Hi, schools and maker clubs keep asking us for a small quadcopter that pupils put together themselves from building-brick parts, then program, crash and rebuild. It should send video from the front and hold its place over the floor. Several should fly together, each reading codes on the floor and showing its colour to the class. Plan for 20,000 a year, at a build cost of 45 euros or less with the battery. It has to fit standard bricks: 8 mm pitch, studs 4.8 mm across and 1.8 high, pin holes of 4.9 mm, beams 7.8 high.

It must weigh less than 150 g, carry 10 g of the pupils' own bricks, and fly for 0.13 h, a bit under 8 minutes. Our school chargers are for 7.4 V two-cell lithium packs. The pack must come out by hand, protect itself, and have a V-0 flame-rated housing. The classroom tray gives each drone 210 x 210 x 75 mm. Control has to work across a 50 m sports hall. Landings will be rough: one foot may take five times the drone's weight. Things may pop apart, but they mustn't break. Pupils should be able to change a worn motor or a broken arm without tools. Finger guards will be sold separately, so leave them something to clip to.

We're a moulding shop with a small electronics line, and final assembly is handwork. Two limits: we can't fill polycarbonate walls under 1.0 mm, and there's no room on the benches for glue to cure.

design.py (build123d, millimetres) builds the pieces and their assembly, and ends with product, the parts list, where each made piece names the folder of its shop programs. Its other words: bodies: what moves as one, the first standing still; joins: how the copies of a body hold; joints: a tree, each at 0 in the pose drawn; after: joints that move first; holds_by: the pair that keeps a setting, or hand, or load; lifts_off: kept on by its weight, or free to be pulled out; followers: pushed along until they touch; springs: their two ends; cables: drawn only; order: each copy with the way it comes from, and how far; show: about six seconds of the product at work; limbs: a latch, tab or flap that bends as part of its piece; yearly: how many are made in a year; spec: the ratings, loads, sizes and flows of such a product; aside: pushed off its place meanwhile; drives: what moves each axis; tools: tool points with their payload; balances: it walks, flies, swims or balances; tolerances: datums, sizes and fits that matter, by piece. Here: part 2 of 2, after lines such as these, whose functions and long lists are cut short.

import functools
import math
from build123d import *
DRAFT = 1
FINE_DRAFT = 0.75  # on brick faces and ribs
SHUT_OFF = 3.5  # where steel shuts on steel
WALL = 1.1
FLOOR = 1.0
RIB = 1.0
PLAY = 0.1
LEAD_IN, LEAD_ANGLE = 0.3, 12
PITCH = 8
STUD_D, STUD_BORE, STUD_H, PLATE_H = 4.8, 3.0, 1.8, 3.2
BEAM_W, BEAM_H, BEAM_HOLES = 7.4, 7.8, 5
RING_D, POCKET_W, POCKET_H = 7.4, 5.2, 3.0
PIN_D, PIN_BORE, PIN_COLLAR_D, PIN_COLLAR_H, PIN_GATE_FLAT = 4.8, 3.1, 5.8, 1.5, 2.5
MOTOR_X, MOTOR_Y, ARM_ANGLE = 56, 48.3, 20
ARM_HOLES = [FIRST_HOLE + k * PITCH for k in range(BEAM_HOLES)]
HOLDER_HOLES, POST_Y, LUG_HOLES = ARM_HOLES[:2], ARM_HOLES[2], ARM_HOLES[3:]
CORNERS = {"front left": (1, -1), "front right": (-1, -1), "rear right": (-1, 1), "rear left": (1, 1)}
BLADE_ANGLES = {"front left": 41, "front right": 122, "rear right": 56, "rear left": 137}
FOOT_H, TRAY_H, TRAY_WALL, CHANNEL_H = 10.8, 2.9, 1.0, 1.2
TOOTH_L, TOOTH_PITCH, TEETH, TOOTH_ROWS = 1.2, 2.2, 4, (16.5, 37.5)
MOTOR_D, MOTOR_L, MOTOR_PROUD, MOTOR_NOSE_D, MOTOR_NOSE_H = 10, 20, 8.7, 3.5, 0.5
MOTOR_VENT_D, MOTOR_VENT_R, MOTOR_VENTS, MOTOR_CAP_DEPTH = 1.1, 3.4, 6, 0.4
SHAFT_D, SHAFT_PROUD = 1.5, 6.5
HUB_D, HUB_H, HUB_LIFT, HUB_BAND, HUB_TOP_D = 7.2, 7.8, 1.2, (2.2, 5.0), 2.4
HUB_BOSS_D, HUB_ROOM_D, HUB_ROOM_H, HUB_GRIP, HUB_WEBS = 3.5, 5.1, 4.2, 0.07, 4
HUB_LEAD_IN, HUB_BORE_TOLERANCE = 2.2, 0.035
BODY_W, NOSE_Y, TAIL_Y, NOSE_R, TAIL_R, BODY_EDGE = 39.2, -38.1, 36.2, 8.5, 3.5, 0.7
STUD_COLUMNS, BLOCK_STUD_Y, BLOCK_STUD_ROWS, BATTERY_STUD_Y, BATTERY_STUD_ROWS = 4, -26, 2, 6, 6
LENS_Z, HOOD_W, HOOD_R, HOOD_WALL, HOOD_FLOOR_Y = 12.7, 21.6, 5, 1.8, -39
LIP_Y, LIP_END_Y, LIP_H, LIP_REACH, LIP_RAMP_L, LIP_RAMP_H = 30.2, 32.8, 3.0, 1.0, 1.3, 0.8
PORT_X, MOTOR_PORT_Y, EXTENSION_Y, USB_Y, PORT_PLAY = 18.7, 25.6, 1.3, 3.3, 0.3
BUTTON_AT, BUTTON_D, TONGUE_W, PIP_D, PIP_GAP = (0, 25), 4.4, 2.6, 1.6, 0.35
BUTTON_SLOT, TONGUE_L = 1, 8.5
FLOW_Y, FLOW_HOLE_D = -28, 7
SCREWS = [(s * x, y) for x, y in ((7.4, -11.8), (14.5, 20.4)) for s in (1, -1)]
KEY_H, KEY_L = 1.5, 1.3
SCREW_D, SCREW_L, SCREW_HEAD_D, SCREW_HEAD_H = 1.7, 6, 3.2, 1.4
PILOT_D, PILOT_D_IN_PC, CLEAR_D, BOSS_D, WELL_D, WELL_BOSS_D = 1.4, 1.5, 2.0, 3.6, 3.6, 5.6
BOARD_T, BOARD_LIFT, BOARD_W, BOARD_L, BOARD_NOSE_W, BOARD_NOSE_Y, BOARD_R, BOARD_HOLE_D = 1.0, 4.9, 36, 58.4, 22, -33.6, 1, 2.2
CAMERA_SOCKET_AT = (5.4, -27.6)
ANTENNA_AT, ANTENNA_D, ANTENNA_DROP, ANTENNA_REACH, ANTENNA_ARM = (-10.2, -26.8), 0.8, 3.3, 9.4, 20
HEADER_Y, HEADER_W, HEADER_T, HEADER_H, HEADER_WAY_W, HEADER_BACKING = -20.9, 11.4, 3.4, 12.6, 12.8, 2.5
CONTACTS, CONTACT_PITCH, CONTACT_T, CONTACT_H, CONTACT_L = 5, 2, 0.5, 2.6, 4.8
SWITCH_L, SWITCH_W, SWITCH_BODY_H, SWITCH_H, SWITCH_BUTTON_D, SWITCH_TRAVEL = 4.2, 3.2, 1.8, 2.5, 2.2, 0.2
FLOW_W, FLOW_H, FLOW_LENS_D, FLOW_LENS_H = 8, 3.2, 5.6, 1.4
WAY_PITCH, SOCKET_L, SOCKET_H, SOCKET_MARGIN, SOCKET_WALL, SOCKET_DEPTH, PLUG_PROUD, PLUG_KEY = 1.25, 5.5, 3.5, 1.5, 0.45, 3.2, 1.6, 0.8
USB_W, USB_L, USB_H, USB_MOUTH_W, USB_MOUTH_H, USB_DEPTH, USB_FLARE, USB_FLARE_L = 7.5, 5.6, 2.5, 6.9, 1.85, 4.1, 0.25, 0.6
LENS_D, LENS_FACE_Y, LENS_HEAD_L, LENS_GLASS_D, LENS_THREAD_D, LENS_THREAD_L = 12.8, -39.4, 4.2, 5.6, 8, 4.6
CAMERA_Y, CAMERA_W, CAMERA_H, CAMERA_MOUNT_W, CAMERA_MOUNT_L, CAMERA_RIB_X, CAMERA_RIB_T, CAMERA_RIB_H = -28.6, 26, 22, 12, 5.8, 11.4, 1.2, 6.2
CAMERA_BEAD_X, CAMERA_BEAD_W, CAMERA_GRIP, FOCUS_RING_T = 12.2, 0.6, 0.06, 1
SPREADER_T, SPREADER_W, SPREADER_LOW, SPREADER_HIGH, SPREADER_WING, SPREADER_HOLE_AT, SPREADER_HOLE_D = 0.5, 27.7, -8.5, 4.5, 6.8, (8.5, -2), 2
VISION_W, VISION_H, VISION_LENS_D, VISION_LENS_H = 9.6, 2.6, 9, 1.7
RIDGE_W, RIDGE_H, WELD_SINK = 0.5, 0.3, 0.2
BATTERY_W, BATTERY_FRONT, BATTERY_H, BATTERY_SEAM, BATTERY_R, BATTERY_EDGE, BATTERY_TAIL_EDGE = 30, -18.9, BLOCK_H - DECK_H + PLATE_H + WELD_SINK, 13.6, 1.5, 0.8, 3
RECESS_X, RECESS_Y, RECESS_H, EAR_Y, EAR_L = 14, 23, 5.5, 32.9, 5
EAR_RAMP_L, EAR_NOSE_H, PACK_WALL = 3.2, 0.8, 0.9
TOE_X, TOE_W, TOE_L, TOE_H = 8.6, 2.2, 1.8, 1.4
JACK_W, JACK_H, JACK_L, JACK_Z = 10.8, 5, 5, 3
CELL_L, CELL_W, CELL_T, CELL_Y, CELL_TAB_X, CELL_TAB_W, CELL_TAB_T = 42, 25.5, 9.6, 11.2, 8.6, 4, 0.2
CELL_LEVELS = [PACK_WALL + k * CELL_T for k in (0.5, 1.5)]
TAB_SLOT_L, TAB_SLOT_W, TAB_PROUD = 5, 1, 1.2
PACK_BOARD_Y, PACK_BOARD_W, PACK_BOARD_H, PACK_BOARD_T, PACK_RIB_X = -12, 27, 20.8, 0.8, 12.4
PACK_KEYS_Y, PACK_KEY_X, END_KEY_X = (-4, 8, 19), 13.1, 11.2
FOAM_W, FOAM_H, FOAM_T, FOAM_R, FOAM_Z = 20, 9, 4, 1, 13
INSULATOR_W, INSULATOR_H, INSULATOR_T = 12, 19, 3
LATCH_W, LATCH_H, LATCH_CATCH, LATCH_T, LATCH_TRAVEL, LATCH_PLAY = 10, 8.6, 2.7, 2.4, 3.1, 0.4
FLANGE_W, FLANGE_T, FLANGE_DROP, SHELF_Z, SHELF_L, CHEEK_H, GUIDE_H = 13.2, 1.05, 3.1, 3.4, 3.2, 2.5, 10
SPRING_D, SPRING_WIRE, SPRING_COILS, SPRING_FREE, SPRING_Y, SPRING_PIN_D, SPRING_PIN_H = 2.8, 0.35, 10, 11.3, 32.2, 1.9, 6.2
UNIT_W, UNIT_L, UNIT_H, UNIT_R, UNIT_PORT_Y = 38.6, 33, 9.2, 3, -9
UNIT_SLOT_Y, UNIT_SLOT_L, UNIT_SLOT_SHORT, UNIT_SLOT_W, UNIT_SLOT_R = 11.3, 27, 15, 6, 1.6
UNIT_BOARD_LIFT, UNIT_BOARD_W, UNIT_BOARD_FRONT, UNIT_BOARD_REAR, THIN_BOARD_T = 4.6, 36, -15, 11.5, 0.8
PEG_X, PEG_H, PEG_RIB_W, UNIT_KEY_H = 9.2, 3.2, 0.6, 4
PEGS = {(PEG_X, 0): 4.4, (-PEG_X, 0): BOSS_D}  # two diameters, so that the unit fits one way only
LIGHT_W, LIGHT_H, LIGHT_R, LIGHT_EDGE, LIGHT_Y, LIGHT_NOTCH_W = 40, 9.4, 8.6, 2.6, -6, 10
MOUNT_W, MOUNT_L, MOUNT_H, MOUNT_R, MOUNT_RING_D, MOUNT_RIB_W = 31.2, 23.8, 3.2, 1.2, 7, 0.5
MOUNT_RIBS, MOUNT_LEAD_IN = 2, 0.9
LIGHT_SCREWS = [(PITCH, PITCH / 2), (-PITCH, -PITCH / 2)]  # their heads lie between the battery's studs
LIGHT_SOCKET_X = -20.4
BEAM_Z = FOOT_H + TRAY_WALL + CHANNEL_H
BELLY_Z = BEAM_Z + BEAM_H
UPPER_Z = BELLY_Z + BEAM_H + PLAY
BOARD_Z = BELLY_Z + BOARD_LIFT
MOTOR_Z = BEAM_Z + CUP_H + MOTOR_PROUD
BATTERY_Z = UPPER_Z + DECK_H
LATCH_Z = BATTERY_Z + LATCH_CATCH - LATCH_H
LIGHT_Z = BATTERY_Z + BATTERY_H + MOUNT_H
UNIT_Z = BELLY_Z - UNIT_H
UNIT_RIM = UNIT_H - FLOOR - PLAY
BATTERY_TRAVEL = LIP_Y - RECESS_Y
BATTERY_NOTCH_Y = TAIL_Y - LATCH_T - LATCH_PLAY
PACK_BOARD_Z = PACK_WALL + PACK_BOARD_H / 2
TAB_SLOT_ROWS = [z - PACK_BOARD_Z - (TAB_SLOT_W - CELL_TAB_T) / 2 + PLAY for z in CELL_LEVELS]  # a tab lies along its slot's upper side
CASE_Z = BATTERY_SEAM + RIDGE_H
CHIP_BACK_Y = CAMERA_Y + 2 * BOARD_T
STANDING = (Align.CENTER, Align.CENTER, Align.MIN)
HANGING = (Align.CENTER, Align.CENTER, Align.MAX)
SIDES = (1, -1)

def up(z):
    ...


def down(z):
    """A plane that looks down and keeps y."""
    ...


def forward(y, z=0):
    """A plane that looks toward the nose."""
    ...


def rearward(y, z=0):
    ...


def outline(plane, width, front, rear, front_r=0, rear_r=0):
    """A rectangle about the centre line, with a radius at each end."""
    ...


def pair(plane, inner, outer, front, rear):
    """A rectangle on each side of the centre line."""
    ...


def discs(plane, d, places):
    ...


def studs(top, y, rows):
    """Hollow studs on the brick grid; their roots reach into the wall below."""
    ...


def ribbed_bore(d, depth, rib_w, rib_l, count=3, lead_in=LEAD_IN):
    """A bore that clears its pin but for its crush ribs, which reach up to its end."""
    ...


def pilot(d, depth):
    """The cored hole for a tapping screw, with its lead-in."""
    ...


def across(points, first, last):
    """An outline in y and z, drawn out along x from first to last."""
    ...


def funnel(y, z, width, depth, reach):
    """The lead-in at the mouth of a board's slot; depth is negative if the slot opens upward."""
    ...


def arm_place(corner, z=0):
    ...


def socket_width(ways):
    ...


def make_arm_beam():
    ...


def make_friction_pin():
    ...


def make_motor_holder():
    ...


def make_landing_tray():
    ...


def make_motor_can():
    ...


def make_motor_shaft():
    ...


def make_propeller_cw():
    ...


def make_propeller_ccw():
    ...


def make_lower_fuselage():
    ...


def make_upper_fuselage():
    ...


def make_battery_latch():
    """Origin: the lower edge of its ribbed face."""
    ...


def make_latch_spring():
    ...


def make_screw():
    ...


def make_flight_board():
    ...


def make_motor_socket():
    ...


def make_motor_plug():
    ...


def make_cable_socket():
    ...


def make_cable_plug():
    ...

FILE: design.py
def make_usb_socket():
    with BuildPart() as usb:
        extrude(outline(rearward(0), USB_W, 0, USB_H, 0.9, 0.4), USB_L)
        extrude(outline(rearward(0), USB_W + 2 * USB_FLARE, -USB_FLARE, USB_H + USB_FLARE, 1.1, 1.1), USB_FLARE_L)  # flange, beyond the board's edge
        extrude(outline(rearward(0, USB_H / 2), USB_MOUTH_W, -USB_MOUTH_H / 2, USB_MOUTH_H / 2, 0.7, 0.2), USB_DEPTH, mode=Mode.SUBTRACT)
        extrude(outline(forward(USB_DEPTH, USB_H / 2), 5, 0, 0.6), USB_DEPTH - 0.8)  # tongue
    return usb.part


def contact_blades(plane, width=CONTACT_T, height=CONTACT_H):
    with BuildSketch(plane) as blades:
        with GridLocations(CONTACT_PITCH, 0, CONTACTS, 1):
            Rectangle(width, height)
    return blades.sketch


def make_battery_header():
    with BuildPart() as header:
        Box(HEADER_W, HEADER_T, HEADER_H, align=STANDING)
        extrude(contact_blades(rearward(HEADER_T / 2, BATTERY_Z + JACK_Z - BOARD_Z - BOARD_T)), CONTACT_L)
    return header.part


def make_battery_socket():
    """Origin: the middle of its back, on the pack's board."""
    with BuildPart() as jack:
        extrude(outline(forward(0), JACK_W, -JACK_H / 2, JACK_H / 2), JACK_L)
        # the slots are flared, and open ahead and below, so that lifting or lowering the pack puts no load on the blades
        slots = rearward(-JACK_L, CONTACT_H / 2 + 2 * PLAY - JACK_H / 2)
        extrude(contact_blades(slots, height=JACK_H), JACK_L - RIB, mode=Mode.SUBTRACT)
        extrude(contact_blades(slots, CONTACT_T + 2 * LEAD_IN, JACK_H), LEAD_IN, taper=40, mode=Mode.SUBTRACT)
        extrude(contact_blades(Plane((0, -JACK_L / 2 - RIB, -JACK_H / 2)), CONTACT_T + 2 * LEAD_IN, JACK_L), LEAD_IN, taper=40, mode=Mode.SUBTRACT)
    return jack.part


def make_antenna():
    """A quarter wave of stiff wire. It runs out from under the flight board and across the nose, far below the camera's sender."""
    with BuildPart() as antenna:
        with BuildLine():
            FilletPolyline((0, 0, 0), (0, 0, -ANTENNA_DROP), (0, -ANTENNA_REACH, -ANTENNA_DROP), (ANTENNA_ARM, -ANTENNA_REACH, -ANTENNA_DROP), radius=3 * ANTENNA_D)
        with BuildSketch():
            Circle(ANTENNA_D / 2)
        sweep()
    return antenna.part


def make_power_switch():
    with BuildPart() as switch:
        Box(SWITCH_L, SWITCH_W, SWITCH_BODY_H, align=STANDING)
        with Locations((0, 0, SWITCH_BODY_H)):
            Hole(SWITCH_BUTTON_D / 2 + PLAY / 2, SWITCH_BODY_H / 2 + SWITCH_TRAVEL)
    return switch.part


def make_switch_button():
    with BuildPart() as button:
        with Locations((0, 0, SWITCH_H)):
            Cylinder(SWITCH_BUTTON_D / 2, SWITCH_H - SWITCH_BODY_H / 2, align=HANGING)
    return button.part


def small_camera(width, height, lens_d, lens_h):
    with BuildPart() as camera:
        Box(width, width, height, align=STANDING)
        Cylinder(lens_d / 2, height + lens_h, align=STANDING)
        with Locations((0, 0, height + lens_h)):
            Cone(lens_d / 8, lens_d / 3, lens_h / 2, align=HANGING, mode=Mode.SUBTRACT)
    return camera.part


def make_flow_camera():
    return small_camera(FLOW_W, FLOW_H, FLOW_LENS_D, FLOW_LENS_H)


def make_vision_camera():
    return small_camera(VISION_W, VISION_H, VISION_LENS_D, VISION_LENS_H)


def make_front_camera():
    """Origin: the front of its board, on the optical axis, which is z."""
    with BuildPart() as camera:
        Box(CAMERA_W, CAMERA_H, BOARD_T, align=HANGING)
        Box(CAMERA_MOUNT_W, CAMERA_MOUNT_W, CAMERA_MOUNT_L, align=STANDING)
        with Locations((0, 0, -BOARD_T)):
            Box(CAMERA_MOUNT_W, CAMERA_MOUNT_W, BOARD_T, align=HANGING)  # video chip under its shield
        with Locations((0, 0, CAMERA_MOUNT_L)):
            Hole(LENS_THREAD_D / 2, CAMERA_MOUNT_L - 1)  # M8 x 0.5 lens mount
    return camera.part


def make_camera_lens():
    """Origin: the middle of its face."""
    with BuildPart() as lens:
        Cylinder(LENS_D / 2, LENS_HEAD_L, align=HANGING)
        chamfer(lens.edges().group_by(Axis.Z)[-1], 0.2)
        Cylinder(LENS_THREAD_D / 2, LENS_HEAD_L + LENS_THREAD_L, align=HANGING)
        Cone(LENS_GLASS_D / 4, LENS_GLASS_D / 2, 0.8, align=HANGING, mode=Mode.SUBTRACT)
        with Locations((0, 0, -LENS_GLASS_D / 2 - 0.35)):
            Sphere(LENS_GLASS_D / 2)  # front element
    return lens.part


def make_focus_ring():
    """An O-ring, squeezed between the lens and its mount, keeps the focus as it is set"""
    with BuildPart() as ring:
        Torus((LENS_THREAD_D + FOCUS_RING_T) / 2, FOCUS_RING_T / 2)
    return ring.part


def make_heat_spreader():
    """Takes the video chip's heat to the side walls of the camera block and to the air between the vents. Origin: its back, on the optical axis"""
    with BuildPart() as spreader:
        with BuildSketch(rearward(SPREADER_LOW)):
            add(outline(up(0), SPREADER_W, 0, SPREADER_WING, 2 * SPREADER_T))
            add(outline(up(0), SPREADER_W - 2 * SPREADER_T, SPREADER_T, SPREADER_WING, SPREADER_T), mode=Mode.SUBTRACT)
        extrude(amount=SPREADER_HIGH - SPREADER_LOW)
        with Locations(SPREADER_HOLE_AT):
            Hole(SPREADER_HOLE_D / 2)  # for the die's pilot
    return spreader.part


# ---------------------------------------------------------------- battery pack

def battery_plan(plane, inset=0):
    return outline(plane, BATTERY_W - 2 * inset, BATTERY_FRONT + inset, TAIL_Y - inset, BATTERY_R - inset, BATTERY_R - inset)


def battery_crown(inset):
    """The upper half's outside, or the room in it; z counts from the seam."""
    with BuildPart() as crown:
        extrude(battery_plan(up(0), inset), BATTERY_H - CASE_Z - inset, taper=DRAFT)
        with BuildSketch(Plane.YZ.offset(-BATTERY_W)) as side:
            with Locations((2 * BATTERY_FRONT, 0)):
                Rectangle(TAIL_Y - inset - 2 * BATTERY_FRONT, BATTERY_H - CASE_Z - inset, align=Align.MIN)
            fillet(side.vertices().group_by(Axis.Y)[-1].sort_by(Axis.X)[-1], BATTERY_TAIL_EDGE - inset)
        extrude(amount=2 * BATTERY_W, mode=Mode.INTERSECT)
    return crown.part


def board_slots(plane):
    """Two ribs on each side wall take the pack's board between them."""
    middle, half, way = PACK_BOARD_Y - PACK_BOARD_T / 2, PACK_BOARD_T / 2 + PLAY, plane.z_dir.Z
    with BuildPart() as ribs:
        for y in (middle - half - RIB, middle + half):
            extrude(pair(plane, PACK_RIB_X, BATTERY_W / 2 - PACK_WALL + PLAY, y, y + RIB), POCKET_H, taper=FINE_DRAFT)
        add(funnel(middle, plane.origin.Z + way * POCKET_H, 2 * half, -way * RIB, BATTERY_W), mode=Mode.SUBTRACT)
    return ribs.part


def make_battery_case():
    top = BATTERY_H - CASE_Z
    with BuildPart() as case:
        add(battery_crown(0))
        fillet(case.edges().filter_by(lambda edge: edge.center().Z > top - BATTERY_TAIL_EDGE and abs(edge.center().X) > BATTERY_W / 2 - BATTERY_R), BATTERY_EDGE)
        add(studs(top, BATTERY_STUD_Y, BATTERY_STUD_ROWS))
        add(battery_crown(PACK_WALL), mode=Mode.SUBTRACT)
        add(board_slots(down(top - PACK_WALL)))
    return case.part


def jack_window():
    """The notch in the pack's front wall and floor, in which its socket lies."""
    width, top = JACK_W + 4 * PLAY, JACK_Z + JACK_H / 2 + 2 * PLAY
    with BuildPart() as window:
        extrude(outline(rearward(BATTERY_FRONT), width, 0, top), PACK_WALL + LEAD_IN)
        extrude(outline(up(0), width, BATTERY_FRONT, PACK_BOARD_Y - PACK_BOARD_T + PLAY), PACK_WALL)
    return window.part


def pack_keys():
    """Ribs guide the cells, and the chamfered keys on them locate the case for welding"""
    wall, foot, top = BATTERY_W / 2 - PACK_WALL, RIB / 2 + 2 * PLAY, BATTERY_SEAM + KEY_H
    with BuildPart() as keys:
        for y in PACK_KEYS_Y:
            extrude(pair(up(BATTERY_SEAM), PACK_KEY_X + 1.7 * PLAY, wall - PLAY / 2, y - RIB / 2, y + RIB / 2), KEY_H)
        ends = ((BATTERY_FRONT + PACK_WALL, 1), (TAIL_Y - PACK_WALL, -1))
        for y, inward in ends:
            extrude(pair(up(BATTERY_SEAM), END_KEY_X - RIB / 2, END_KEY_X + RIB / 2, *sorted((y + inward * PLAY, y + inward * (PLAY + RIB)))), KEY_H)
        extrude(outline(up(BATTERY_SEAM), BATTERY_W - 2 * PACK_WALL + LEAD_IN, ends[0][0] - PLAY, ends[1][0] + PLAY), KEY_H, taper=2 * LEAD_ANGLE, mode=Mode.INTERSECT)
        for y in PACK_KEYS_Y:
            extrude(pair(up(PACK_WALL), PACK_KEY_X, wall + 2 * PLAY, y - foot, y + foot), BATTERY_SEAM - PACK_WALL, taper=FINE_DRAFT)
        for y, inward in ends:
            extrude(pair(up(PACK_WALL), END_KEY_X - foot, END_KEY_X + foot, *sorted((y - inward * 2 * PLAY, y + inward * KEY_L))), BATTERY_SEAM - PACK_WALL, taper=FINE_DRAFT)
    return keys.part


def make_battery_base():
    side, notch_w, wall = BATTERY_W / 2, LATCH_W + 2 * LATCH_PLAY + 2 * PLAY, PACK_WALL
    ear_front, ear_rear, ear_top, toe = EAR_Y - EAR_L / 2, EAR_Y + EAR_L / 2, LIP_H - 2 * PLAY, BATTERY_FRONT - TOE_L
    with BuildPart() as hooks:  # ears at the rear and toes at the front; their ramps draw the pack down on to the deck as it slides home
        add(across([(ear_front - EAR_RAMP_L, 0), (ear_rear, 0), (ear_rear, ear_top), (ear_front, ear_top), (ear_front - EAR_RAMP_L, EAR_NOSE_H)], RECESS_X, side))
        add(across([(toe, 0), (BATTERY_FRONT + wall, 0), (BATTERY_FRONT + wall, TOE_H), (toe + 2 * LEAD_IN, TOE_H), (toe, TOE_H - LEAD_IN)], TOE_X - TOE_W / 2, TOE_X + TOE_W / 2))
        mirror(about=Plane.YZ)
    with BuildPart() as base:
        extrude(battery_plan(down(BATTERY_SEAM)), BATTERY_SEAM, taper=DRAFT)
        extrude(battery_plan(down(BATTERY_SEAM), wall), BATTERY_SEAM - wall, taper=DRAFT, mode=Mode.SUBTRACT)
        # the walls step in for the keepers and for the latch
        extrude(pair(up(wall), RECESS_X - wall, side - wall + PLAY, RECESS_Y - wall, TAIL_Y - wall + PLAY), RECESS_H, taper=FINE_DRAFT)
        extrude(pair(up(0), RECESS_X, side + WALL, RECESS_Y, TAIL_Y + WALL), RECESS_H, taper=FINE_DRAFT, mode=Mode.SUBTRACT)
        extrude(outline(up(wall), notch_w + 2 * wall, BATTERY_NOTCH_Y - wall, TAIL_Y - wall), LATCH_CATCH + 2 * PLAY)
        extrude(outline(up(0), notch_w, BATTERY_NOTCH_Y, TAIL_Y + WALL), LATCH_CATCH + 2 * PLAY, mode=Mode.SUBTRACT)
        add(hooks.part)
        add(jack_window(), mode=Mode.SUBTRACT)
        add(board_slots(up(wall)))
        add(pack_keys())
        with BuildSketch(Plane.XZ.offset(-BATTERY_STUD_Y)):  # energy director for the ultrasonic weld, all round the middle of the rim
            with Locations(((BATTERY_W - wall) / 2, BATTERY_SEAM)):
                Polygon((-RIDGE_W / 2, 0), (RIDGE_W / 2, 0), (PLAY / 4, RIDGE_H), (-PLAY / 4, RIDGE_H), align=None)
        sweep(path=battery_plan(up(BATTERY_SEAM), wall / 2).wire())
    return base.part


def make_cell():
    with BuildPart() as cell:
        extrude(outline(forward(CELL_L / 2), CELL_W, -CELL_T / 2, CELL_T / 2, 2, 2), CELL_L)
        # the tabs pass through the pack's board, and are soldered from its front
        extrude(pair(forward(-CELL_L / 2), CELL_TAB_X - CELL_TAB_W / 2, CELL_TAB_X + CELL_TAB_W / 2, -CELL_TAB_T / 2, CELL_TAB_T / 2),
                CELL_Y - CELL_L / 2 - PACK_BOARD_Y + PACK_BOARD_T + TAB_PROUD)
    return cell.part


def make_foam_pad():
    with BuildPart() as pad:
        extrude(outline(up(0), FOAM_W, -FOAM_H / 2, FOAM_H / 2, FOAM_R, FOAM_R), FOAM_T)
    return pad.part


def make_insulator():
    """Keeps the solder joints of the pack's socket off the cells."""
    with BuildPart() as pad:
        extrude(outline(up(0), INSULATOR_W, -INSULATOR_H / 2, INSULATOR_H / 2, FOAM_R, FOAM_R), INSULATOR_T)
    return pad.part


def make_battery_board():
    with BuildPart() as board:
        extrude(outline(up(0), PACK_BOARD_W, -PACK_BOARD_H / 2, PACK_BOARD_H / 2, BOARD_R, BOARD_R), PACK_BOARD_T)
        with BuildSketch():  # plated slots for the cells' tabs
            with Locations([(s * CELL_TAB_X, y) for s in SIDES for y in TAB_SLOT_ROWS]):
                SlotOverall(TAB_SLOT_L, TAB_SLOT_W)
        extrude(amount=PACK_BOARD_T, mode=Mode.SUBTRACT)
    return board.part


# ---------------------------------------------------------------- formation unit

def unit_plan(plane, inset=0):
    return outline(plane, UNIT_W - 2 * inset, inset - UNIT_L / 2, UNIT_L / 2 - inset, UNIT_R - inset, UNIT_R - inset)


def unit_slot():
    with BuildSketch() as slot:
        with Locations((0, UNIT_SLOT_Y)):
            Polygon(*[(s * length / 2, way * UNIT_SLOT_W / 2) for way, length in ((-1, UNIT_SLOT_SHORT), (1, UNIT_SLOT_L)) for s in (way, -way)], align=None)
        fillet(slot.vertices(), UNIT_SLOT_R)
    return slot.sketch


def unit_ports():
    """The notches for the two sockets, from the housing's rim down to its floor."""
    half, rim = socket_width(4) / 2 + 2 * PORT_PLAY, UNIT_RIM
    with BuildPart() as notches:
        extrude(pair(down(rim), UNIT_W / 2 - 2 * FLOOR, UNIT_W / 2 + FLOOR, UNIT_PORT_Y - half, UNIT_PORT_Y + half), rim - FLOOR, taper=SHUT_OFF)
    return notches.part


def make_formation_housing():
    rim, posts = UNIT_RIM, [(s * PEG_X, 0) for s in SIDES]
    with BuildPart() as housing:
        extrude(unit_plan(down(rim)), rim, taper=DRAFT)
        fillet(housing.edges().group_by(Axis.Z)[0], BODY_EDGE)
        extrude(unit_plan(down(rim), FLOOR), rim - FLOOR, taper=DRAFT, mode=Mode.SUBTRACT)
        add(unit_ports(), mode=Mode.SUBTRACT)
        extrude(discs(up(FLOOR), WELL_BOSS_D, posts), UNIT_BOARD_LIFT - FLOOR, taper=DRAFT)  # screw wells
        extrude(discs(up(0), WELL_D + PLAY, posts), UNIT_BOARD_LIFT - FLOOR, taper=DRAFT, mode=Mode.SUBTRACT)
        with Locations(posts):
            Hole(CLEAR_D / 2, UNIT_BOARD_LIFT)
        Hole(VISION_LENS_D / 2 + 2 * LEAD_IN, FLOOR)
        extrude(unit_slot(), FLOOR, mode=Mode.SUBTRACT)
    return housing.part


def make_formation_lid():
    """Origin: its underside."""
    drop, inset = UNIT_H - FLOOR - UNIT_BOARD_LIFT - THIN_BOARD_T, FLOOR + 2 * PLAY
    with BuildPart() as lid:
        extrude(unit_plan(up(0)), FLOOR, taper=DRAFT)
        extrude(unit_ports().faces().group_by(Axis.Z)[-1], UNIT_H, dir=(0, 0, -1), mode=Mode.SUBTRACT)
        extrude(unit_slot(), FLOOR, mode=Mode.SUBTRACT)
        # corner lips locate it in the housing; the rear ones reach down past the board, so that it fits one way only
        for way, depth in ((-1, KEY_H), (1, UNIT_KEY_H)):
            with BuildPart() as lips:
                extrude(unit_plan(down(0), inset), depth, taper=FINE_DRAFT)
                chamfer(lips.edges().group_by(Axis.Z)[0], LEAD_IN + PLAY)
                extrude(unit_plan(down(0), inset + WALL), depth, taper=-FINE_DRAFT, mode=Mode.SUBTRACT)
                extrude(pair(down(0), UNIT_SLOT_L / 2, UNIT_W, *sorted((way * (UNIT_L / 2 - UNIT_R - WALL), way * UNIT_L))), depth, taper=FINE_DRAFT, mode=Mode.INTERSECT)
        for place, d in PEGS.items():
            extrude(discs(up(-drop), BOSS_D, [place]), drop)
            extrude(discs(up(FLOOR), d, [place]), PEG_H)
        chamfer(lid.edges().group_by(Axis.Z)[-1], LEAD_IN)
        with Locations([(x, y, -drop) for x, y in PEGS]):
            add(pilot(PILOT_D, drop + PEG_H), mode=Mode.SUBTRACT)
    return lid.part


def make_formation_board():
    with BuildPart() as board:
        extrude(outline(up(0), UNIT_BOARD_W, UNIT_BOARD_FRONT, UNIT_BOARD_REAR, 2, BOARD_R), THIN_BOARD_T)
        with Locations([(s * PEG_X, 0) for s in SIDES]):
            Hole(BOARD_HOLE_D / 2)
    return board.part


# ---------------------------------------------------------------- light module

def light_plan(plane, inset=0):
    half = LIGHT_W / 2 - inset
    return outline(plane, 2 * half, -half, half, LIGHT_R - inset, LIGHT_R - inset)


def light_dome(inset):
    with BuildPart() as dome:
        extrude(light_plan(up(0), inset), LIGHT_H - inset, taper=2)
        fillet(dome.edges().group_by(Axis.Z)[-1], LIGHT_EDGE - inset)
    return dome.part


def light_notches():
    with BuildPart() as notches:
        extrude(pair(up(0), LIGHT_W / 2 - 2 * WALL, LIGHT_W / 2 + WALL, -LIGHT_NOTCH_W / 2, LIGHT_NOTCH_W / 2), BOARD_T, taper=SHUT_OFF)
    return notches.part


def make_light_diffuser():
    roof = LIGHT_H - WALL
    with BuildPart() as diffuser:
        add(light_dome(0))
        add(light_dome(WALL), mode=Mode.SUBTRACT)
        add(light_notches(), mode=Mode.SUBTRACT)
        # two screw bosses clamp the board on to the mount
        extrude(discs(up(BOARD_T), BOSS_D + 2 * PLAY, LIGHT_SCREWS), roof - BOARD_T, taper=-FINE_DRAFT)
        with Locations([(x, y, BOARD_T) for x, y in LIGHT_SCREWS]):
            add(pilot(PILOT_D_IN_PC, SCREW_L - FLOOR), mode=Mode.SUBTRACT)
    return diffuser.part


def make_light_board():
    with BuildPart() as board:
        extrude(light_plan(up(0), WALL + 2 * PLAY), BOARD_T)
        with Locations(LIGHT_SCREWS):
            Hole(BOARD_HOLE_D / 2)
    return board.part


def make_stud_mount():
    """A brick plate, four studs by three, whose rings grip the battery's studs. Each ring springs between two ribs, so that a hand can take it off."""
    room = MOUNT_H - FLOOR
    rings = [(sx * PITCH / 2, sy * PITCH) for sx in SIDES for sy in SIDES]
    with BuildPart() as mount:
        extrude(outline(down(MOUNT_H), MOUNT_W, -MOUNT_L / 2, MOUNT_L / 2, MOUNT_R, MOUNT_R), MOUNT_H, taper=FINE_DRAFT)
        extrude(outline(up(0), MOUNT_W - 2 * FLOOR, FLOOR - MOUNT_L / 2, MOUNT_L / 2 - FLOOR), room, mode=Mode.SUBTRACT)
        extrude(discs(up(0), MOUNT_RING_D, rings), room)
        with Locations(rings):
            add(ribbed_bore(STUD_D, room, MOUNT_RIB_W, room, MOUNT_RIBS, MOUNT_LEAD_IN), mode=Mode.SUBTRACT)
        half = socket_width(4) / 2 + PORT_PLAY
        extrude(pair(up(0), MOUNT_W / 2 - FLOOR - PLAY, MOUNT_W, -half, half), MOUNT_H, taper=FINE_DRAFT, mode=Mode.SUBTRACT)  # room for the socket
        with Locations(LIGHT_SCREWS):
            Hole(CLEAR_D / 2)
    return mount.part


# ---------------------------------------------------------------- places

def under_board(x, y, z):
    """A socket that hangs under a board, with its mouth to the nearer side."""
    return Location(Plane((x, y, z), x_dir=(0, -math.copysign(1, x), 0), z_dir=(0, 0, -1)))


def hanging(x, y, z):
    return Location((x, y, z), (0, 180, 0))


MOTOR_SOCKETS = [under_board(sx * PORT_X, sy * MOTOR_PORT_Y, BOARD_Z) for sx, sy in CORNERS.values()]
CABLE_SOCKETS = {
    "extension": under_board(PORT_X, EXTENSION_Y, BOARD_Z),
    "camera": Location((*CAMERA_SOCKET_AT, BOARD_Z + BOARD_T), -90),
    "formation in": under_board(UNIT_W / 2, UNIT_PORT_Y, UNIT_Z + UNIT_BOARD_LIFT),
    "formation out": under_board(-UNIT_W / 2, UNIT_PORT_Y, UNIT_Z + UNIT_BOARD_LIFT),
    "light": under_board(LIGHT_SOCKET_X, LIGHT_Y, LIGHT_Z),
}
CLOCKWISE, ANTICLOCKWISE = ("front left", "rear right"), ("front right", "rear left")

if __name__ == "__main__":
    beam, pin, holder, tray = make_arm_beam(), make_friction_pin(), make_motor_holder(), make_landing_tray()
    can, shaft, screw, cell = make_motor_can(), make_motor_shaft(), make_screw(), make_cell()
    propeller_cw, propeller_ccw = make_propeller_cw(), make_propeller_ccw()
    motor_socket, motor_plug, cable_socket, cable_plug = make_motor_socket(), make_motor_plug(), make_cable_socket(), make_cable_plug()
    hubs = {corner: Location((sx * MOTOR_X, sy * MOTOR_Y, MOTOR_Z + HUB_LIFT), BLADE_ANGLES[corner]) for corner, (sx, sy) in CORNERS.items()}
    assembly = Compound(children=[
        Location((0, 0, BELLY_Z)) * make_lower_fuselage(),  # Lower fuselage-1
        Location((0, 0, UPPER_Z)) * make_upper_fuselage(),  # Upper fuselage-1
        *[hanging(x, y, BOARD_Z - FLOOR) * screw for x, y in SCREWS],  # Screw
        Location((0, TAIL_Y, LATCH_Z)) * make_battery_latch(),  # Battery latch-1
        Location((0, SPRING_Y, BELLY_Z + FLOOR)) * make_latch_spring(),  # Latch spring-1
        Location((0, 0, BOARD_Z)) * make_flight_board(),  # Flight board-1
        *[place * motor_socket for place in MOTOR_SOCKETS],  # Motor socket
        *[place * motor_plug for place in MOTOR_SOCKETS],  # Motor plug
        *[place * cable_socket for place in CABLE_SOCKETS.values()],  # Cable socket
        *[place * cable_plug for place in CABLE_SOCKETS.values()],  # Cable plug
        under_board(-PORT_X, USB_Y, BOARD_Z) * make_usb_socket(),  # USB socket-1

        Location((0, HEADER_Y, BOARD_Z + BOARD_T)) * make_battery_header(),  # Battery header-1
        Location((*ANTENNA_AT, BOARD_Z)) * make_antenna(),  # Antenna-1
        hanging(*BUTTON_AT, BOARD_Z) * make_power_switch(),  # Power switch-1
        hanging(*BUTTON_AT, BOARD_Z) * make_switch_button(),  # Switch button-1
        hanging(0, FLOW_Y, BOARD_Z) * make_flow_camera(),  # Flow camera-1
        Location(forward(CAMERA_Y, UPPER_Z + LENS_Z)) * make_front_camera(),  # Front camera-1
        Location(forward(LENS_FACE_Y, UPPER_Z + LENS_Z)) * make_camera_lens(),  # Camera lens-1
        Location(forward((LENS_FACE_Y + LENS_HEAD_L + CAMERA_Y - CAMERA_MOUNT_L) / 2, UPPER_Z + LENS_Z)) * make_focus_ring(),  # Focus ring-1
        Location(forward(CHIP_BACK_Y + SPREADER_T, UPPER_Z + LENS_Z)) * make_heat_spreader(),  # Heat spreader-1
        *[arm_place(corner, BEAM_Z) * Location((0, POST_Y)) * beam for corner in CORNERS],  # Arm beam
        *[arm_place(corner, BELLY_Z) * Location((0, y)) * pin for corner in CORNERS for y in HOLDER_HOLES + LUG_HOLES],  # Friction pin
        *[arm_place(corner, BEAM_Z) * holder for corner in CORNERS],  # Motor holder
        *[arm_place(corner) * tray for corner in CORNERS],  # Landing tray
        *[arm_place(corner, MOTOR_Z) * can for corner in CORNERS],  # Motor can
        *[arm_place(corner, MOTOR_Z) * shaft for corner in CORNERS],  # Motor shaft
        *[hubs[corner] * propeller_cw for corner in CLOCKWISE],  # Propeller CW
        *[hubs[corner] * propeller_ccw for corner in ANTICLOCKWISE],  # Propeller CCW
        Location((0, 0, UNIT_Z)) * make_formation_housing(),  # Formation housing-1
        Location((0, 0, UNIT_Z + UNIT_BOARD_LIFT)) * make_formation_board(),  # Formation board-1
        hanging(0, 0, UNIT_Z + UNIT_BOARD_LIFT) * make_vision_camera(),  # Vision camera-1
        Location((0, 0, BELLY_Z - FLOOR)) * make_formation_lid(),  # Formation lid-1
        *[hanging(s * PEG_X, 0, UNIT_Z + UNIT_BOARD_LIFT - FLOOR) * screw for s in SIDES],  # Screw
        Location((0, 0, BATTERY_Z)) * make_battery_base(),  # Battery base-1
        Location((0, 0, BATTERY_Z + CASE_Z)) * make_battery_case(),  # Battery case-1
        Location((0, CELL_Y, BATTERY_Z + CELL_LEVELS[0])) * cell,  # Cell-1
        hanging(0, CELL_Y, BATTERY_Z + CELL_LEVELS[1]) * cell,  # Cell-2
        Location(forward(PACK_BOARD_Y, BATTERY_Z + PACK_BOARD_Z)) * make_battery_board(),  # Battery board-1
        Location((0, PACK_BOARD_Y - PACK_BOARD_T, BATTERY_Z + JACK_Z)) * make_battery_socket(),  # Battery socket-1
        Location(forward(TAIL_Y - PACK_WALL, BATTERY_Z + FOAM_Z)) * make_foam_pad(),  # Foam pad-1
        Location(rearward(PACK_BOARD_Y, BATTERY_Z + PACK_WALL + INSULATOR_H / 2 + PLAY)) * make_insulator(),  # Insulator-1
        Location((0, LIGHT_Y, LIGHT_Z - MOUNT_H)) * make_stud_mount(),  # Stud mount-1
        Location((0, LIGHT_Y, LIGHT_Z)) * make_light_board(),  # Light board-1
        Location((0, LIGHT_Y, LIGHT_Z)) * make_light_diffuser(),  # Light diffuser-1
        *[hanging(x, LIGHT_Y + y, LIGHT_Z - FLOOR) * screw for x, y in LIGHT_SCREWS],  # Screw
    ])


# ---------------------------------------------------------------- cables

LEAD_D, WIRE_D, CAMERA_LEAD_D = 0.8, 0.9, 1.2
LEAD_TURN_R, LEAD_RISE_R = 3.5, 2.8  # no wire bends tighter than three diameters
LEAD_COLOURS = {corner: ("red", "blue") if corner in CLOCKWISE else ("white", "black") for corner in CORNERS}


def point(place, x, y, z):
    return [round(v, 2) for v in (place * Location((x, y, z))).position]


def heading(place, x, y, z):
    return point(Location((0, 0, 0), place.orientation), x, y, z)


def plug_end(place, across, leaving):
    """Where a wire meets the back of a plug."""
    return point(place, across, -PLUG_PROUD, SOCKET_H / 2), heading(place, 0, -1 if leaving else 1, 0)


def bend(centre, radius, first, second, start, end):
    """Places and headings along an arc, whose angles count from the first direction toward the second."""
    steps, sense = math.ceil(abs(end - start) / 45), math.copysign(1, end - start)
    angles = [math.radians(start + k * (end - start) / steps) for k in range(steps + 1)]
    spokes = [(Vector(first) * math.cos(a) + Vector(second) * math.sin(a), Vector(second) * math.cos(a) - Vector(first) * math.sin(a)) for a in angles]
    return [([round(v, 2) for v in Vector(centre) + out * radius], [round(v, 2) for v in along * sense]) for out, along in spokes]


def motor_lead(corner, side):
    """Out of the brush cap, along the tray and past its post, under the belly and up to the motor port."""
    (sx, sy), arm = CORNERS[corner], arm_place(corner)
    level, apart = BEAM_Z - CHANNEL_H / 2, side * WAY_PITCH / 2
    inside = [((2 * apart, -1, MOTOR_Z - MOTOR_L + MOTOR_CAP_DEPTH), (0, 0, -1)), ((1.5 * apart, 3.6, level), (0, 1, 0)),
              ((apart, TOOTH_ROWS[0], level), (0, 1, 0)), ((side * (PIN_D + BEAM_W + 2 * PLAY) / 4, POST_Y, level), (0, 1, 0)), ((apart, TOOTH_ROWS[1], level), (0, 1, 0))]
    inside += bend((-sx * sy * LEAD_TURN_R, ARM_HOLES[-1] + BEAM_W / 2 + TRAY_WALL, level), LEAD_TURN_R + sx * sy * apart, (sx * sy, 0, 0), (0, 1, 0), 0, 180 - ARM_ANGLE)
    (x, y, z), _ = plug_end(MOTOR_SOCKETS[list(CORNERS).index(corner)], apart, False)
    route = [(point(arm, *at), heading(arm, *way)) for at, way in inside] + bend((x, y, z - LEAD_RISE_R), LEAD_RISE_R, (0, 0, -1), (sx, 0, 0), 0, 180)
    return {"d": LEAD_D, "finish": f"{LEAD_COLOURS[corner][side > 0]} plastic", "through": [["frame", list(at), list(way)] for at, way in route]}


def four_wires(start, end, route, end_body="frame", end_turn=1):
    """Four wires side by side from plug to plug; route: place, heading and the way in which they lie side by side."""
    wires = []
    for k in (-1.5, -0.5, 0.5, 1.5):
        between = [["frame", [round(p + k * WIRE_D * v, 2) for p, v in zip(at, Vector(spread).normalized())], list(way)] for at, way, spread in route]
        last = [[end_body, *plug_end(CABLE_SOCKETS[end], end_turn * k * WAY_PITCH, False)]]
        wires.append({"d": WIRE_D, "finish": "black plastic", "through": [["frame", *plug_end(CABLE_SOCKETS[start], k * WAY_PITCH, True)], *between, *last]})
    return wires


FORMATION_ROUTE = [((24.2, 2.8, 25.4), (0.6, 0.4, 0.7), (0.6, -1, 0)), ((26.1, 5.7, 31.3), (0.4, 0.5, 0.8), (1, -0.7, 0)), ((28.4, 9.5, 32.6), (0.5, 0.8, -0.3), (1, -0.6, 0)),
                   ((30.3, 11.5, 29.4), (0.2, 0.1, -1), (1, -0.6, 0)), ((29.6, 6.8, 23.9), (-0.4, -0.9, -0.1), (1, -0.5, 0)),
                   ((27.6, 0.2, 20.2), (-0.3, -0.8, -0.6), (1, -0.4, 0)), ((25, -6.7, 15.5), (-0.6, -0.7, -0.5), (1, -0.8, 0))]
LIGHT_ROUTE = [((-27, -8.4, 20), (-0.5, 0, 1), (0, 1, 0)), ((-29.6, -6.6, 35), (0, 0.1, 1), (0, 1, 0)), ((-27.4, -6, 53.2), (0.4, 0, 1), (0, 1, 0))]
# The camera's lead lies in a loop between the heat spreader and the header's backing, so that the upper shell lifts far enough to unplug it
LOOP_X, LOOP_Y, LOOP_R, LOOP_LOW, LOOP_HIGH = 4, -25.2, 4.5, BOARD_Z + 7.3, BOARD_Z + 14.3
LOOP_END = BOARD_Z + 5.9
LOOP_CORNERS = ((-LOOP_X, LOOP_LOW, 0), (-LOOP_X, LOOP_HIGH, 90), (LOOP_X, LOOP_HIGH, 180), (LOOP_X, LOOP_END + LOOP_R, 270))
CAMERA_LEAD = [plug_end(CABLE_SOCKETS["camera"], 0, True),
               *[step for x, z, angle in LOOP_CORNERS for step in bend((x, LOOP_Y, z), LOOP_R, (0, 0, -1), (-1, 0, 0), angle, angle + 90)],
               ((-LOOP_X, CAMERA_Y + BOARD_T + CAMERA_LEAD_D / 2, LOOP_END), (-1, 0, 0))]


# ---------------------------------------------------------------- product

def copies(name, *numbers):
    return [f"{name}-{n}" for n in numbers]


def made(folder, material, finish):
    return {"folder": folder, "material": material, "finish": finish}


def bought(name, material, finish, grams, **more):
    return {"bought": name, "material": material, "finish": finish, "grams": grams, **more}


def put(names, way=None, travel=None):
    step = {"put": names if isinstance(names, list) else [names]}
    return {**step, "from": list(way), "travel": travel} if way else step


def arm_pins(n):
    return copies("Friction pin", *range(4 * n - 3, 4 * n + 1))


ABOVE, BELOW, LEFT, RIGHT, AHEAD, BEHIND = (0, 0, 1), (0, 0, -1), (1, 0, 0), (-1, 0, 0), (0, -1, 0), (0, 1, 0)
WHITE, GREY = "#f2f1ec plastic", "#a6abb0 plastic"
MOTOR = "coreless brushed motor 10 x 20, shaft 1.5, 7.4 V, 32000 rpm unloaded, 5 mNm at 2.5 A, with leads and built-in suppression capacitor"
SWITCH = "tactile switch 4.2 x 3.2 x 2.5, surface mount, 1.6 N"
ARMS = range(1, len(CORNERS) + 1)
PROPELLERS = dict(zip(CLOCKWISE + ANTICLOCKWISE, copies("Propeller CW", 1, 2) + copies("Propeller CCW", 1, 2)))
PACK = ["Battery base-1", "Battery case-1", "Cell-1", "Cell-2", "Battery board-1", "Battery socket-1", "Foam pad-1", "Insulator-1"]
LIGHT = ["Stud mount-1", "Light board-1", "Light diffuser-1", "Cable socket-5", "Cable plug-5", *copies("Screw", 7, 8)]
UNDER_FLIGHT_BOARD = [*copies("Motor socket", *ARMS), "Cable socket-1", "USB socket-1", "Flow camera-1", "Antenna-1"]
OVER_FLIGHT_BOARD = ["Cable socket-2", "Battery header-1"]
UNDER_FORMATION_BOARD = ["Cable socket-3", "Cable socket-4", "Vision camera-1"]
BUTTON_ROOT, BUTTON_REACH = [BUTTON_AT[0] - TONGUE_L + PLAY, BUTTON_AT[1], BELLY_Z + FLOOR / 2], BUTTON_D / 2 + 0.03
BUTTON_ANGLE = round(math.degrees((PIP_GAP + SWITCH_TRAVEL) / (TONGUE_L + PIP_D / 2)), 1)

product = {
    "name": "Buildable educational micro quadcopter drone",
    "yearly": 20000,
    "pieces": {
        "Lower fuselage": made("lower_fuselage", "PC-ABS", WHITE),
        "Upper fuselage": made("upper_fuselage", "PC-ABS", WHITE),
        "Battery latch": made("battery_latch", "PC", "#f6eeea plastic"),
        "Latch spring": made("latch_spring", "stainless steel 304", "stainless steel"),
        "Arm beam": made("arm_beam", "PC-ABS", GREY),
        "Friction pin": made("friction_pin", "acetal (POM)", "black plastic"),
        "Motor holder": made("motor_holder", "PC-ABS", GREY),
        "Landing tray": made("landing_tray", "PC-ABS", GREY),
        "Propeller CW": made("propeller_cw", "PA6", "clear"),
        "Propeller CCW": made("propeller_ccw", "PA6", "clear"),
        "Battery base": made("battery_base", "PC-ABS V0", GREY),
        "Battery case": made("battery_case", "PC-ABS V0", GREY),
        "Foam pad": made("foam_pad", "foam", "black foam"),
        "Insulator": made("insulator", "foam", "black foam"),
        "Heat spreader": made("heat_spreader", "aluminium 1050-H14", "aluminium"),
        "Formation housing": made("formation_housing", "PC-ABS", WHITE),
        "Formation lid": made("formation_lid", "PC-ABS", WHITE),
        "Light diffuser": made("light_diffuser", "PC", "#eeeeea plastic"),
        "Stud mount": made("stud_mount", "ABS", "#e8c020 plastic"),
        "Flight board": made("flight_board", "FR4", "black"),
        "Formation board": made("formation_board", "FR4", "white"),
        "Light board": made("light_board", "FR4", "white"),
        "Battery board": made("battery_board", "FR4", "green"),
        "Screw": {"bought": "TAPPING 1.7x6"},
        "Focus ring": {"bought": "ORING 8x1"},
        "Motor can": bought(MOTOR, "steel, nickel plated", "nickel", 6.6),
        "Motor shaft": bought(MOTOR, "stainless steel", "steel", 0.3),
        "Cell": bought("lithium polymer pouch cell 962542, 3.7 V, 0.7 Ah, 25 C, with tabs", "foil pouch, lithium polymer", "silver foil", 17.3),
        "Motor socket": bought("wire-to-board socket, 2 ways, 1.25 mm, right angle, 2.5 A", "PA6", "#f0ead8 plastic", 0.1),
        "Motor plug": bought("keyed crimp plug, 2 ways, 1.25 mm, 2.5 A", "PA6", "white plastic", 0.05),
        "Cable socket": bought("wire-to-board socket, 4 ways, 1.25 mm, right angle, 1 A", "PA6", "#f0ead8 plastic", 0.16),
        "Cable plug": bought("keyed crimp plug, 4 ways, 1.25 mm, 1 A", "PA6", "white plastic", 0.1),
        "USB socket": bought("micro-USB B socket, right angle", "stainless steel", "steel", 0.25),
        "Battery header": bought("battery blade header, 5 ways, 2 mm, right angle, 7 A a blade", "PA6, gilt brass", "black plastic", 1.0),
        "Battery socket": bought("battery blade socket, 5 ways, 2 mm, open on two sides, 7 A a contact", "PA6, gilt bronze", "black plastic", 0.5),
        "Antenna": bought("wire antenna 2.4 GHz, 31 mm", "tinned copper in PVC", "grey plastic", 0.08),
        "Power switch": bought(SWITCH, "PA6", "steel", 0.05),
        "Switch button": bought(SWITCH, "POM", "black plastic", 0.01),
        "Flow camera": bought("optical-flow camera module with height sensor, 3.3 V, 25 mA, SPI", "glass, plastics", "black plastic", 0.4),
        "Vision camera": bought("code-reading camera module, 3.3 V, 60 mA, SPI", "glass, plastics", "black plastic", 0.6),
        "Front camera": bought("camera module 8 MP with Wi-Fi video sender, 5 V, 0.3 A, M8 lens mount", "FR4, plastics", "black plastic", 2.6, threads=[
            {"male": False, "d": LENS_THREAD_D, "pitch": 0.5, "from": [0, 0, CAMERA_MOUNT_L], "to": [0, 0, 1]}]),
        "Camera lens": bought("board lens M8 x 0.5, 88 degrees", "glass, plastics", "black plastic", 1.0, inside="#3c4048 glass", threads=[
            {"male": True, "d": LENS_THREAD_D, "pitch": 0.5, "from": [0, 0, -LENS_HEAD_L], "to": [0, 0, -LENS_HEAD_L - LENS_THREAD_L]}]),
    },
    "bodies": {
        "frame": ["Lower fuselage-1"],
        **{f"{corner} rotor": [f"Motor shaft-{n}", PROPELLERS[corner]] for n, corner in enumerate(CORNERS, 1)},
        "battery": PACK + LIGHT,
        "latch": ["Battery latch-1"],
        "switch button": ["Switch button-1"],
    },
    "joins": [
        *[[pin, f"Arm beam-{n}", "snap"] for n in ARMS for pin in arm_pins(n)],
        *[[pin, f"Motor holder-{n}", "snap"] for n in ARMS for pin in arm_pins(n)[:2]],
        *[[pin, "Lower fuselage-1", "snap"] for n in ARMS for pin in arm_pins(n)[2:]],
        *[[f"Landing tray-{n}", f"Arm beam-{n}", "snap"] for n in ARMS],
        *[[f"Motor can-{n}", f"Motor holder-{n}", "press"] for n in ARMS],
        *[[PROPELLERS[corner], f"Motor shaft-{n}", "press"] for n, corner in enumerate(CORNERS, 1)],
        *[[f"Motor plug-{n}", f"Motor socket-{n}", "press"] for n in ARMS],  # all plugs hold by a friction lock and pull out by hand
        *[[f"Cable plug-{n}", f"Cable socket-{n}", "press"] for n in range(1, len(CABLE_SOCKETS) + 1)],
        *[[part, "Flight board-1", "solder"] for part in UNDER_FLIGHT_BOARD + OVER_FLIGHT_BOARD + ["Power switch-1"]],
        *[[part, "Formation board-1", "solder"] for part in UNDER_FORMATION_BOARD],
        *[[part, "Battery board-1", "solder"] for part in ("Cell-1", "Cell-2", "Battery socket-1")],
        ["Cable socket-5", "Light board-1", "solder"],
        ["Formation lid-1", "Lower fuselage-1", "press"],
        ["Heat spreader-1", "Front camera-1", "glue"],  # heat-conducting tape
        ["Insulator-1", "Battery board-1", "glue"],  # this and the next three are double-sided tape
        ["Cell-1", "Cell-2", "glue"],
        ["Cell-1", "Battery base-1", "glue"],
        ["Foam pad-1", "Cell-2", "glue"],
        ["Battery case-1", "Battery base-1", "weld"],  # ultrasonic, on the base's energy director
        ["Stud mount-1", "Battery case-1", "press"],
    ],
    "joints": [
        *[{"name": corner, "type": "hinge", "on": "frame", "moves": f"{corner} rotor", "at": [sx * MOTOR_X, sy * MOTOR_Y, MOTOR_Z],
           "axis": list(BELOW if corner in CLOCKWISE else ABOVE)} for corner, (sx, sy) in CORNERS.items()],
        {"name": "latch", "type": "slide", "on": "frame", "moves": "latch", "at": [0, TAIL_Y - LATCH_T / 2, LATCH_Z], "axis": list(BELOW), "range": [0, LATCH_TRAVEL]},
        {"name": "battery", "type": "slide", "on": "frame", "moves": "battery", "at": [0, 0, BATTERY_Z], "axis": list(BEHIND), "range": [0, BATTERY_TRAVEL],
         "after": {"latch": LATCH_TRAVEL}, "holds_by": ["Battery latch-1", "Battery base-1"], "lifts_off": True},  # locked when home; lifted out at its slide's end
        {"name": "switch", "type": "slide", "on": "frame", "moves": "switch button", "at": [*BUTTON_AT, BOARD_Z - SWITCH_H], "axis": list(ABOVE),
         "range": [0, SWITCH_TRAVEL], "holds_by": ["Power switch-1", "Switch button-1"]},
    ],
    "limbs": [{"name": "power button", "of": "Lower fuselage-1", "at": BUTTON_ROOT, "axis": list(AHEAD), "range": [0, BUTTON_ANGLE],
               "box": [[BUTTON_ROOT[0], BUTTON_AT[1] - BUTTON_REACH, -PLAY], [BUTTON_AT[0] + BUTTON_REACH, BUTTON_AT[1] + BUTTON_REACH, BOARD_LIFT]]}],
    "followers": [{"joint": "switch", "between": ["Switch button-1", "power button"], "toward": -1}],
    "springs": [{"copy": "Latch spring-1", "from": ["frame", [0, SPRING_Y, BELLY_Z + FLOOR]], "to": ["latch", [0, SPRING_Y, LATCH_Z + SHELF_Z]]}],
    "drives": [{"joint": corner, "by": [f"Motor can-{n}", f"Motor shaft-{n}"], "rated": 0.004, "peak": 0.005, "speed": 32000 * 6, "brake": False}
               for n, corner in enumerate(CORNERS, 1)],
    "tools": [{"on": "Battery case-1", "at": [0, BATTERY_STUD_Y + 2 * PITCH, BATTERY_Z + BATTERY_H], "payload_kg": 0.01}],
    "balances": True,
    "tolerances": {name: {"features": [{"at": [0, 0, HUB_ROOM_H], "d": SHAFT_D - HUB_GRIP, "size": [-HUB_BORE_TOLERANCE, HUB_BORE_TOLERANCE]}]}
                   for name in ("Propeller CW", "Propeller CCW")},
    # VBAT: two cells in series, 7.4 V, 4.9 A in the mean and 10 A at full throttle, through the pack's protection board and two blades a pole.
    # The protector opens at 15 A, and a 20 A fuse backs it up. The fifth blade is the charger's balance tap, behind a 1 A fuse.
    # 5 V, 2 A: step-down converter on the flight board, held on by the controller once the power button has started it.
    # 3.3 V: a regulator on the flight board (0.15 A, from 5 V or from USB) and one on the formation board (0.5 A).
    # Motors 1 to 4: VBAT, a low-side MOSFET and a shunt each, over their own two leads to the motor ports; no brakes, encoders or fans.
    # The controller reads each shunt in every pulse period and holds the current to 2.5 A; a blocked rotor (9 A) is switched off within 1 ms.
    # Front camera: 5 V and a serial line over its own lead; its sender sleeps on the ground. Flow camera, inertial sensor, barometer and radio: on the flight board.
    # Formation unit: 5 V through a switch that limits it to 0.9 A, and a serial line, over the left cable. Light module: 5 V, colour data and buzzer over the right cable.
    # Low battery: the controller adds up the charge from the motors' shunts and 0.4 A for the rest, and lands with 8 % left, or at 3.2 V a cell at the latest.
    # Stop: a landing command, or the power button held for 3 s, which resets the controller in hardware, so that the gate pull-downs cut the drives.
    "cables": [
        *[motor_lead(corner, side) for corner in CORNERS for side in SIDES],
        *four_wires("extension", "formation in", FORMATION_ROUTE),
        *four_wires("formation out", "light", LIGHT_ROUTE, "battery"),
        {"d": CAMERA_LEAD_D, "finish": "black plastic", "through": [["frame", list(at), list(way)] for at, way in CAMERA_LEAD]},
    ],
    "order": [
        put("Lower fuselage-1"),
        {"group": "flight board", "steps": [put("Flight board-1"), put(UNDER_FLIGHT_BOARD, BELOW, 8), put(["Power switch-1", "Switch button-1"], BELOW, 8),
                                            put(OVER_FLIGHT_BOARD, ABOVE, 8)]},
        put("@flight board", ABOVE, 15),
        put("Latch spring-1", ABOVE, 12),
        put("Battery latch-1", ABOVE, 15),
        {"group": "upper shell", "steps": [
            put("Upper fuselage-1"),
            {"group": "camera", "steps": [put("Front camera-1"), put("Heat spreader-1", BEHIND, 10)]}, put("@camera", BELOW, 30),
            {"group": "lens", "steps": [put("Camera lens-1"), put("Focus ring-1", BEHIND, 8)]}, put("@lens", AHEAD, 18)]},
        {"put": ["Cable plug-2"], "path": [[-SOCKET_DEPTH - PLAY, 0, 0], [0, 0, 8]]},  # the camera's lead, with the upper shell held beside it
        put("@upper shell", ABOVE, 20),
        put(copies("Screw", 1, 2, 3, 4), BELOW, 15),
        *[step for n in ARMS for step in (
            {"group": f"arm {n}", "steps": [put(f"Arm beam-{n}"), put(arm_pins(n), ABOVE, 10), put(f"Motor holder-{n}", ABOVE, 18),
                                            put([f"Motor can-{n}", f"Motor shaft-{n}"], ABOVE, 15)]},
            put(f"@arm {n}", BELOW, 10), put(f"Landing tray-{n}", BELOW, 12))],
        put(copies("Motor plug", 1, 4), LEFT, 5),
        put(copies("Motor plug", 2, 3), RIGHT, 5),
        {"group": "formation unit", "steps": [
            put("Formation housing-1"),
            {"group": "formation board", "steps": [put("Formation board-1"), put(UNDER_FORMATION_BOARD, BELOW, 8)]},
            put("@formation board", ABOVE, 10), put("Formation lid-1", ABOVE, 8), put(copies("Screw", 5, 6), BELOW, 15)]},
        put("@formation unit", BELOW, 15),
        put(copies("Cable plug", 1, 3), LEFT, 6),
        put(list(PROPELLERS.values()), ABOVE, 10),
        {"group": "battery pack", "steps": [
            put("Battery base-1"),
            {"group": "cells", "steps": [
                put("Cell-1"), put("Cell-2", ABOVE, 10),
                {"group": "pack board", "steps": [put("Battery board-1"), put("Battery socket-1", AHEAD, 10), put("Insulator-1", BEHIND, 10)]},
                put("@pack board", AHEAD, 10), put("Foam pad-1", BEHIND, 10)]},
            put("@cells", ABOVE, 20), put("Battery case-1", ABOVE, 15)]},
        {"put": ["@battery pack"], "path": [[0, BATTERY_TRAVEL - LEAD_IN, 0], [0, 0, 25]], "aside": {"Battery latch-1": [0, 0, -LATCH_TRAVEL]}},
        {"group": "light module", "steps": [
            put("Stud mount-1"),
            {"group": "light board", "steps": [put("Light board-1"), put("Cable socket-5", BELOW, 8)]},
            put("@light board", ABOVE, 10), put("Light diffuser-1", ABOVE, 10), put(copies("Screw", 7, 8), BELOW, 10)]},
        put("@light module", ABOVE, 10),
        put(copies("Cable plug", 4, 5), RIGHT, 6),
    ],
    "show": [
        {"move": {"latch": LATCH_TRAVEL}, "seconds": 0.3},
        {"move": {"latch": 0}, "seconds": 0.2},
        {"move": {"power button": BUTTON_ANGLE}, "seconds": 0.4},
        {"move": {"power button": 0}, "seconds": 0.3},
        {"light": True, "seconds": 0.6},
        {"move": {corner: 360 for corner in CORNERS}, "seconds": 1.2, "steady": True},
        {"move": {corner: 3240 for corner in CORNERS}, "seconds": 3.2, "steady": True},
    ],
    "spec": {"grams": 142, "volts": 7.4, "watts": 33, "run_hours": 0.13, "rpm": 18000},
}
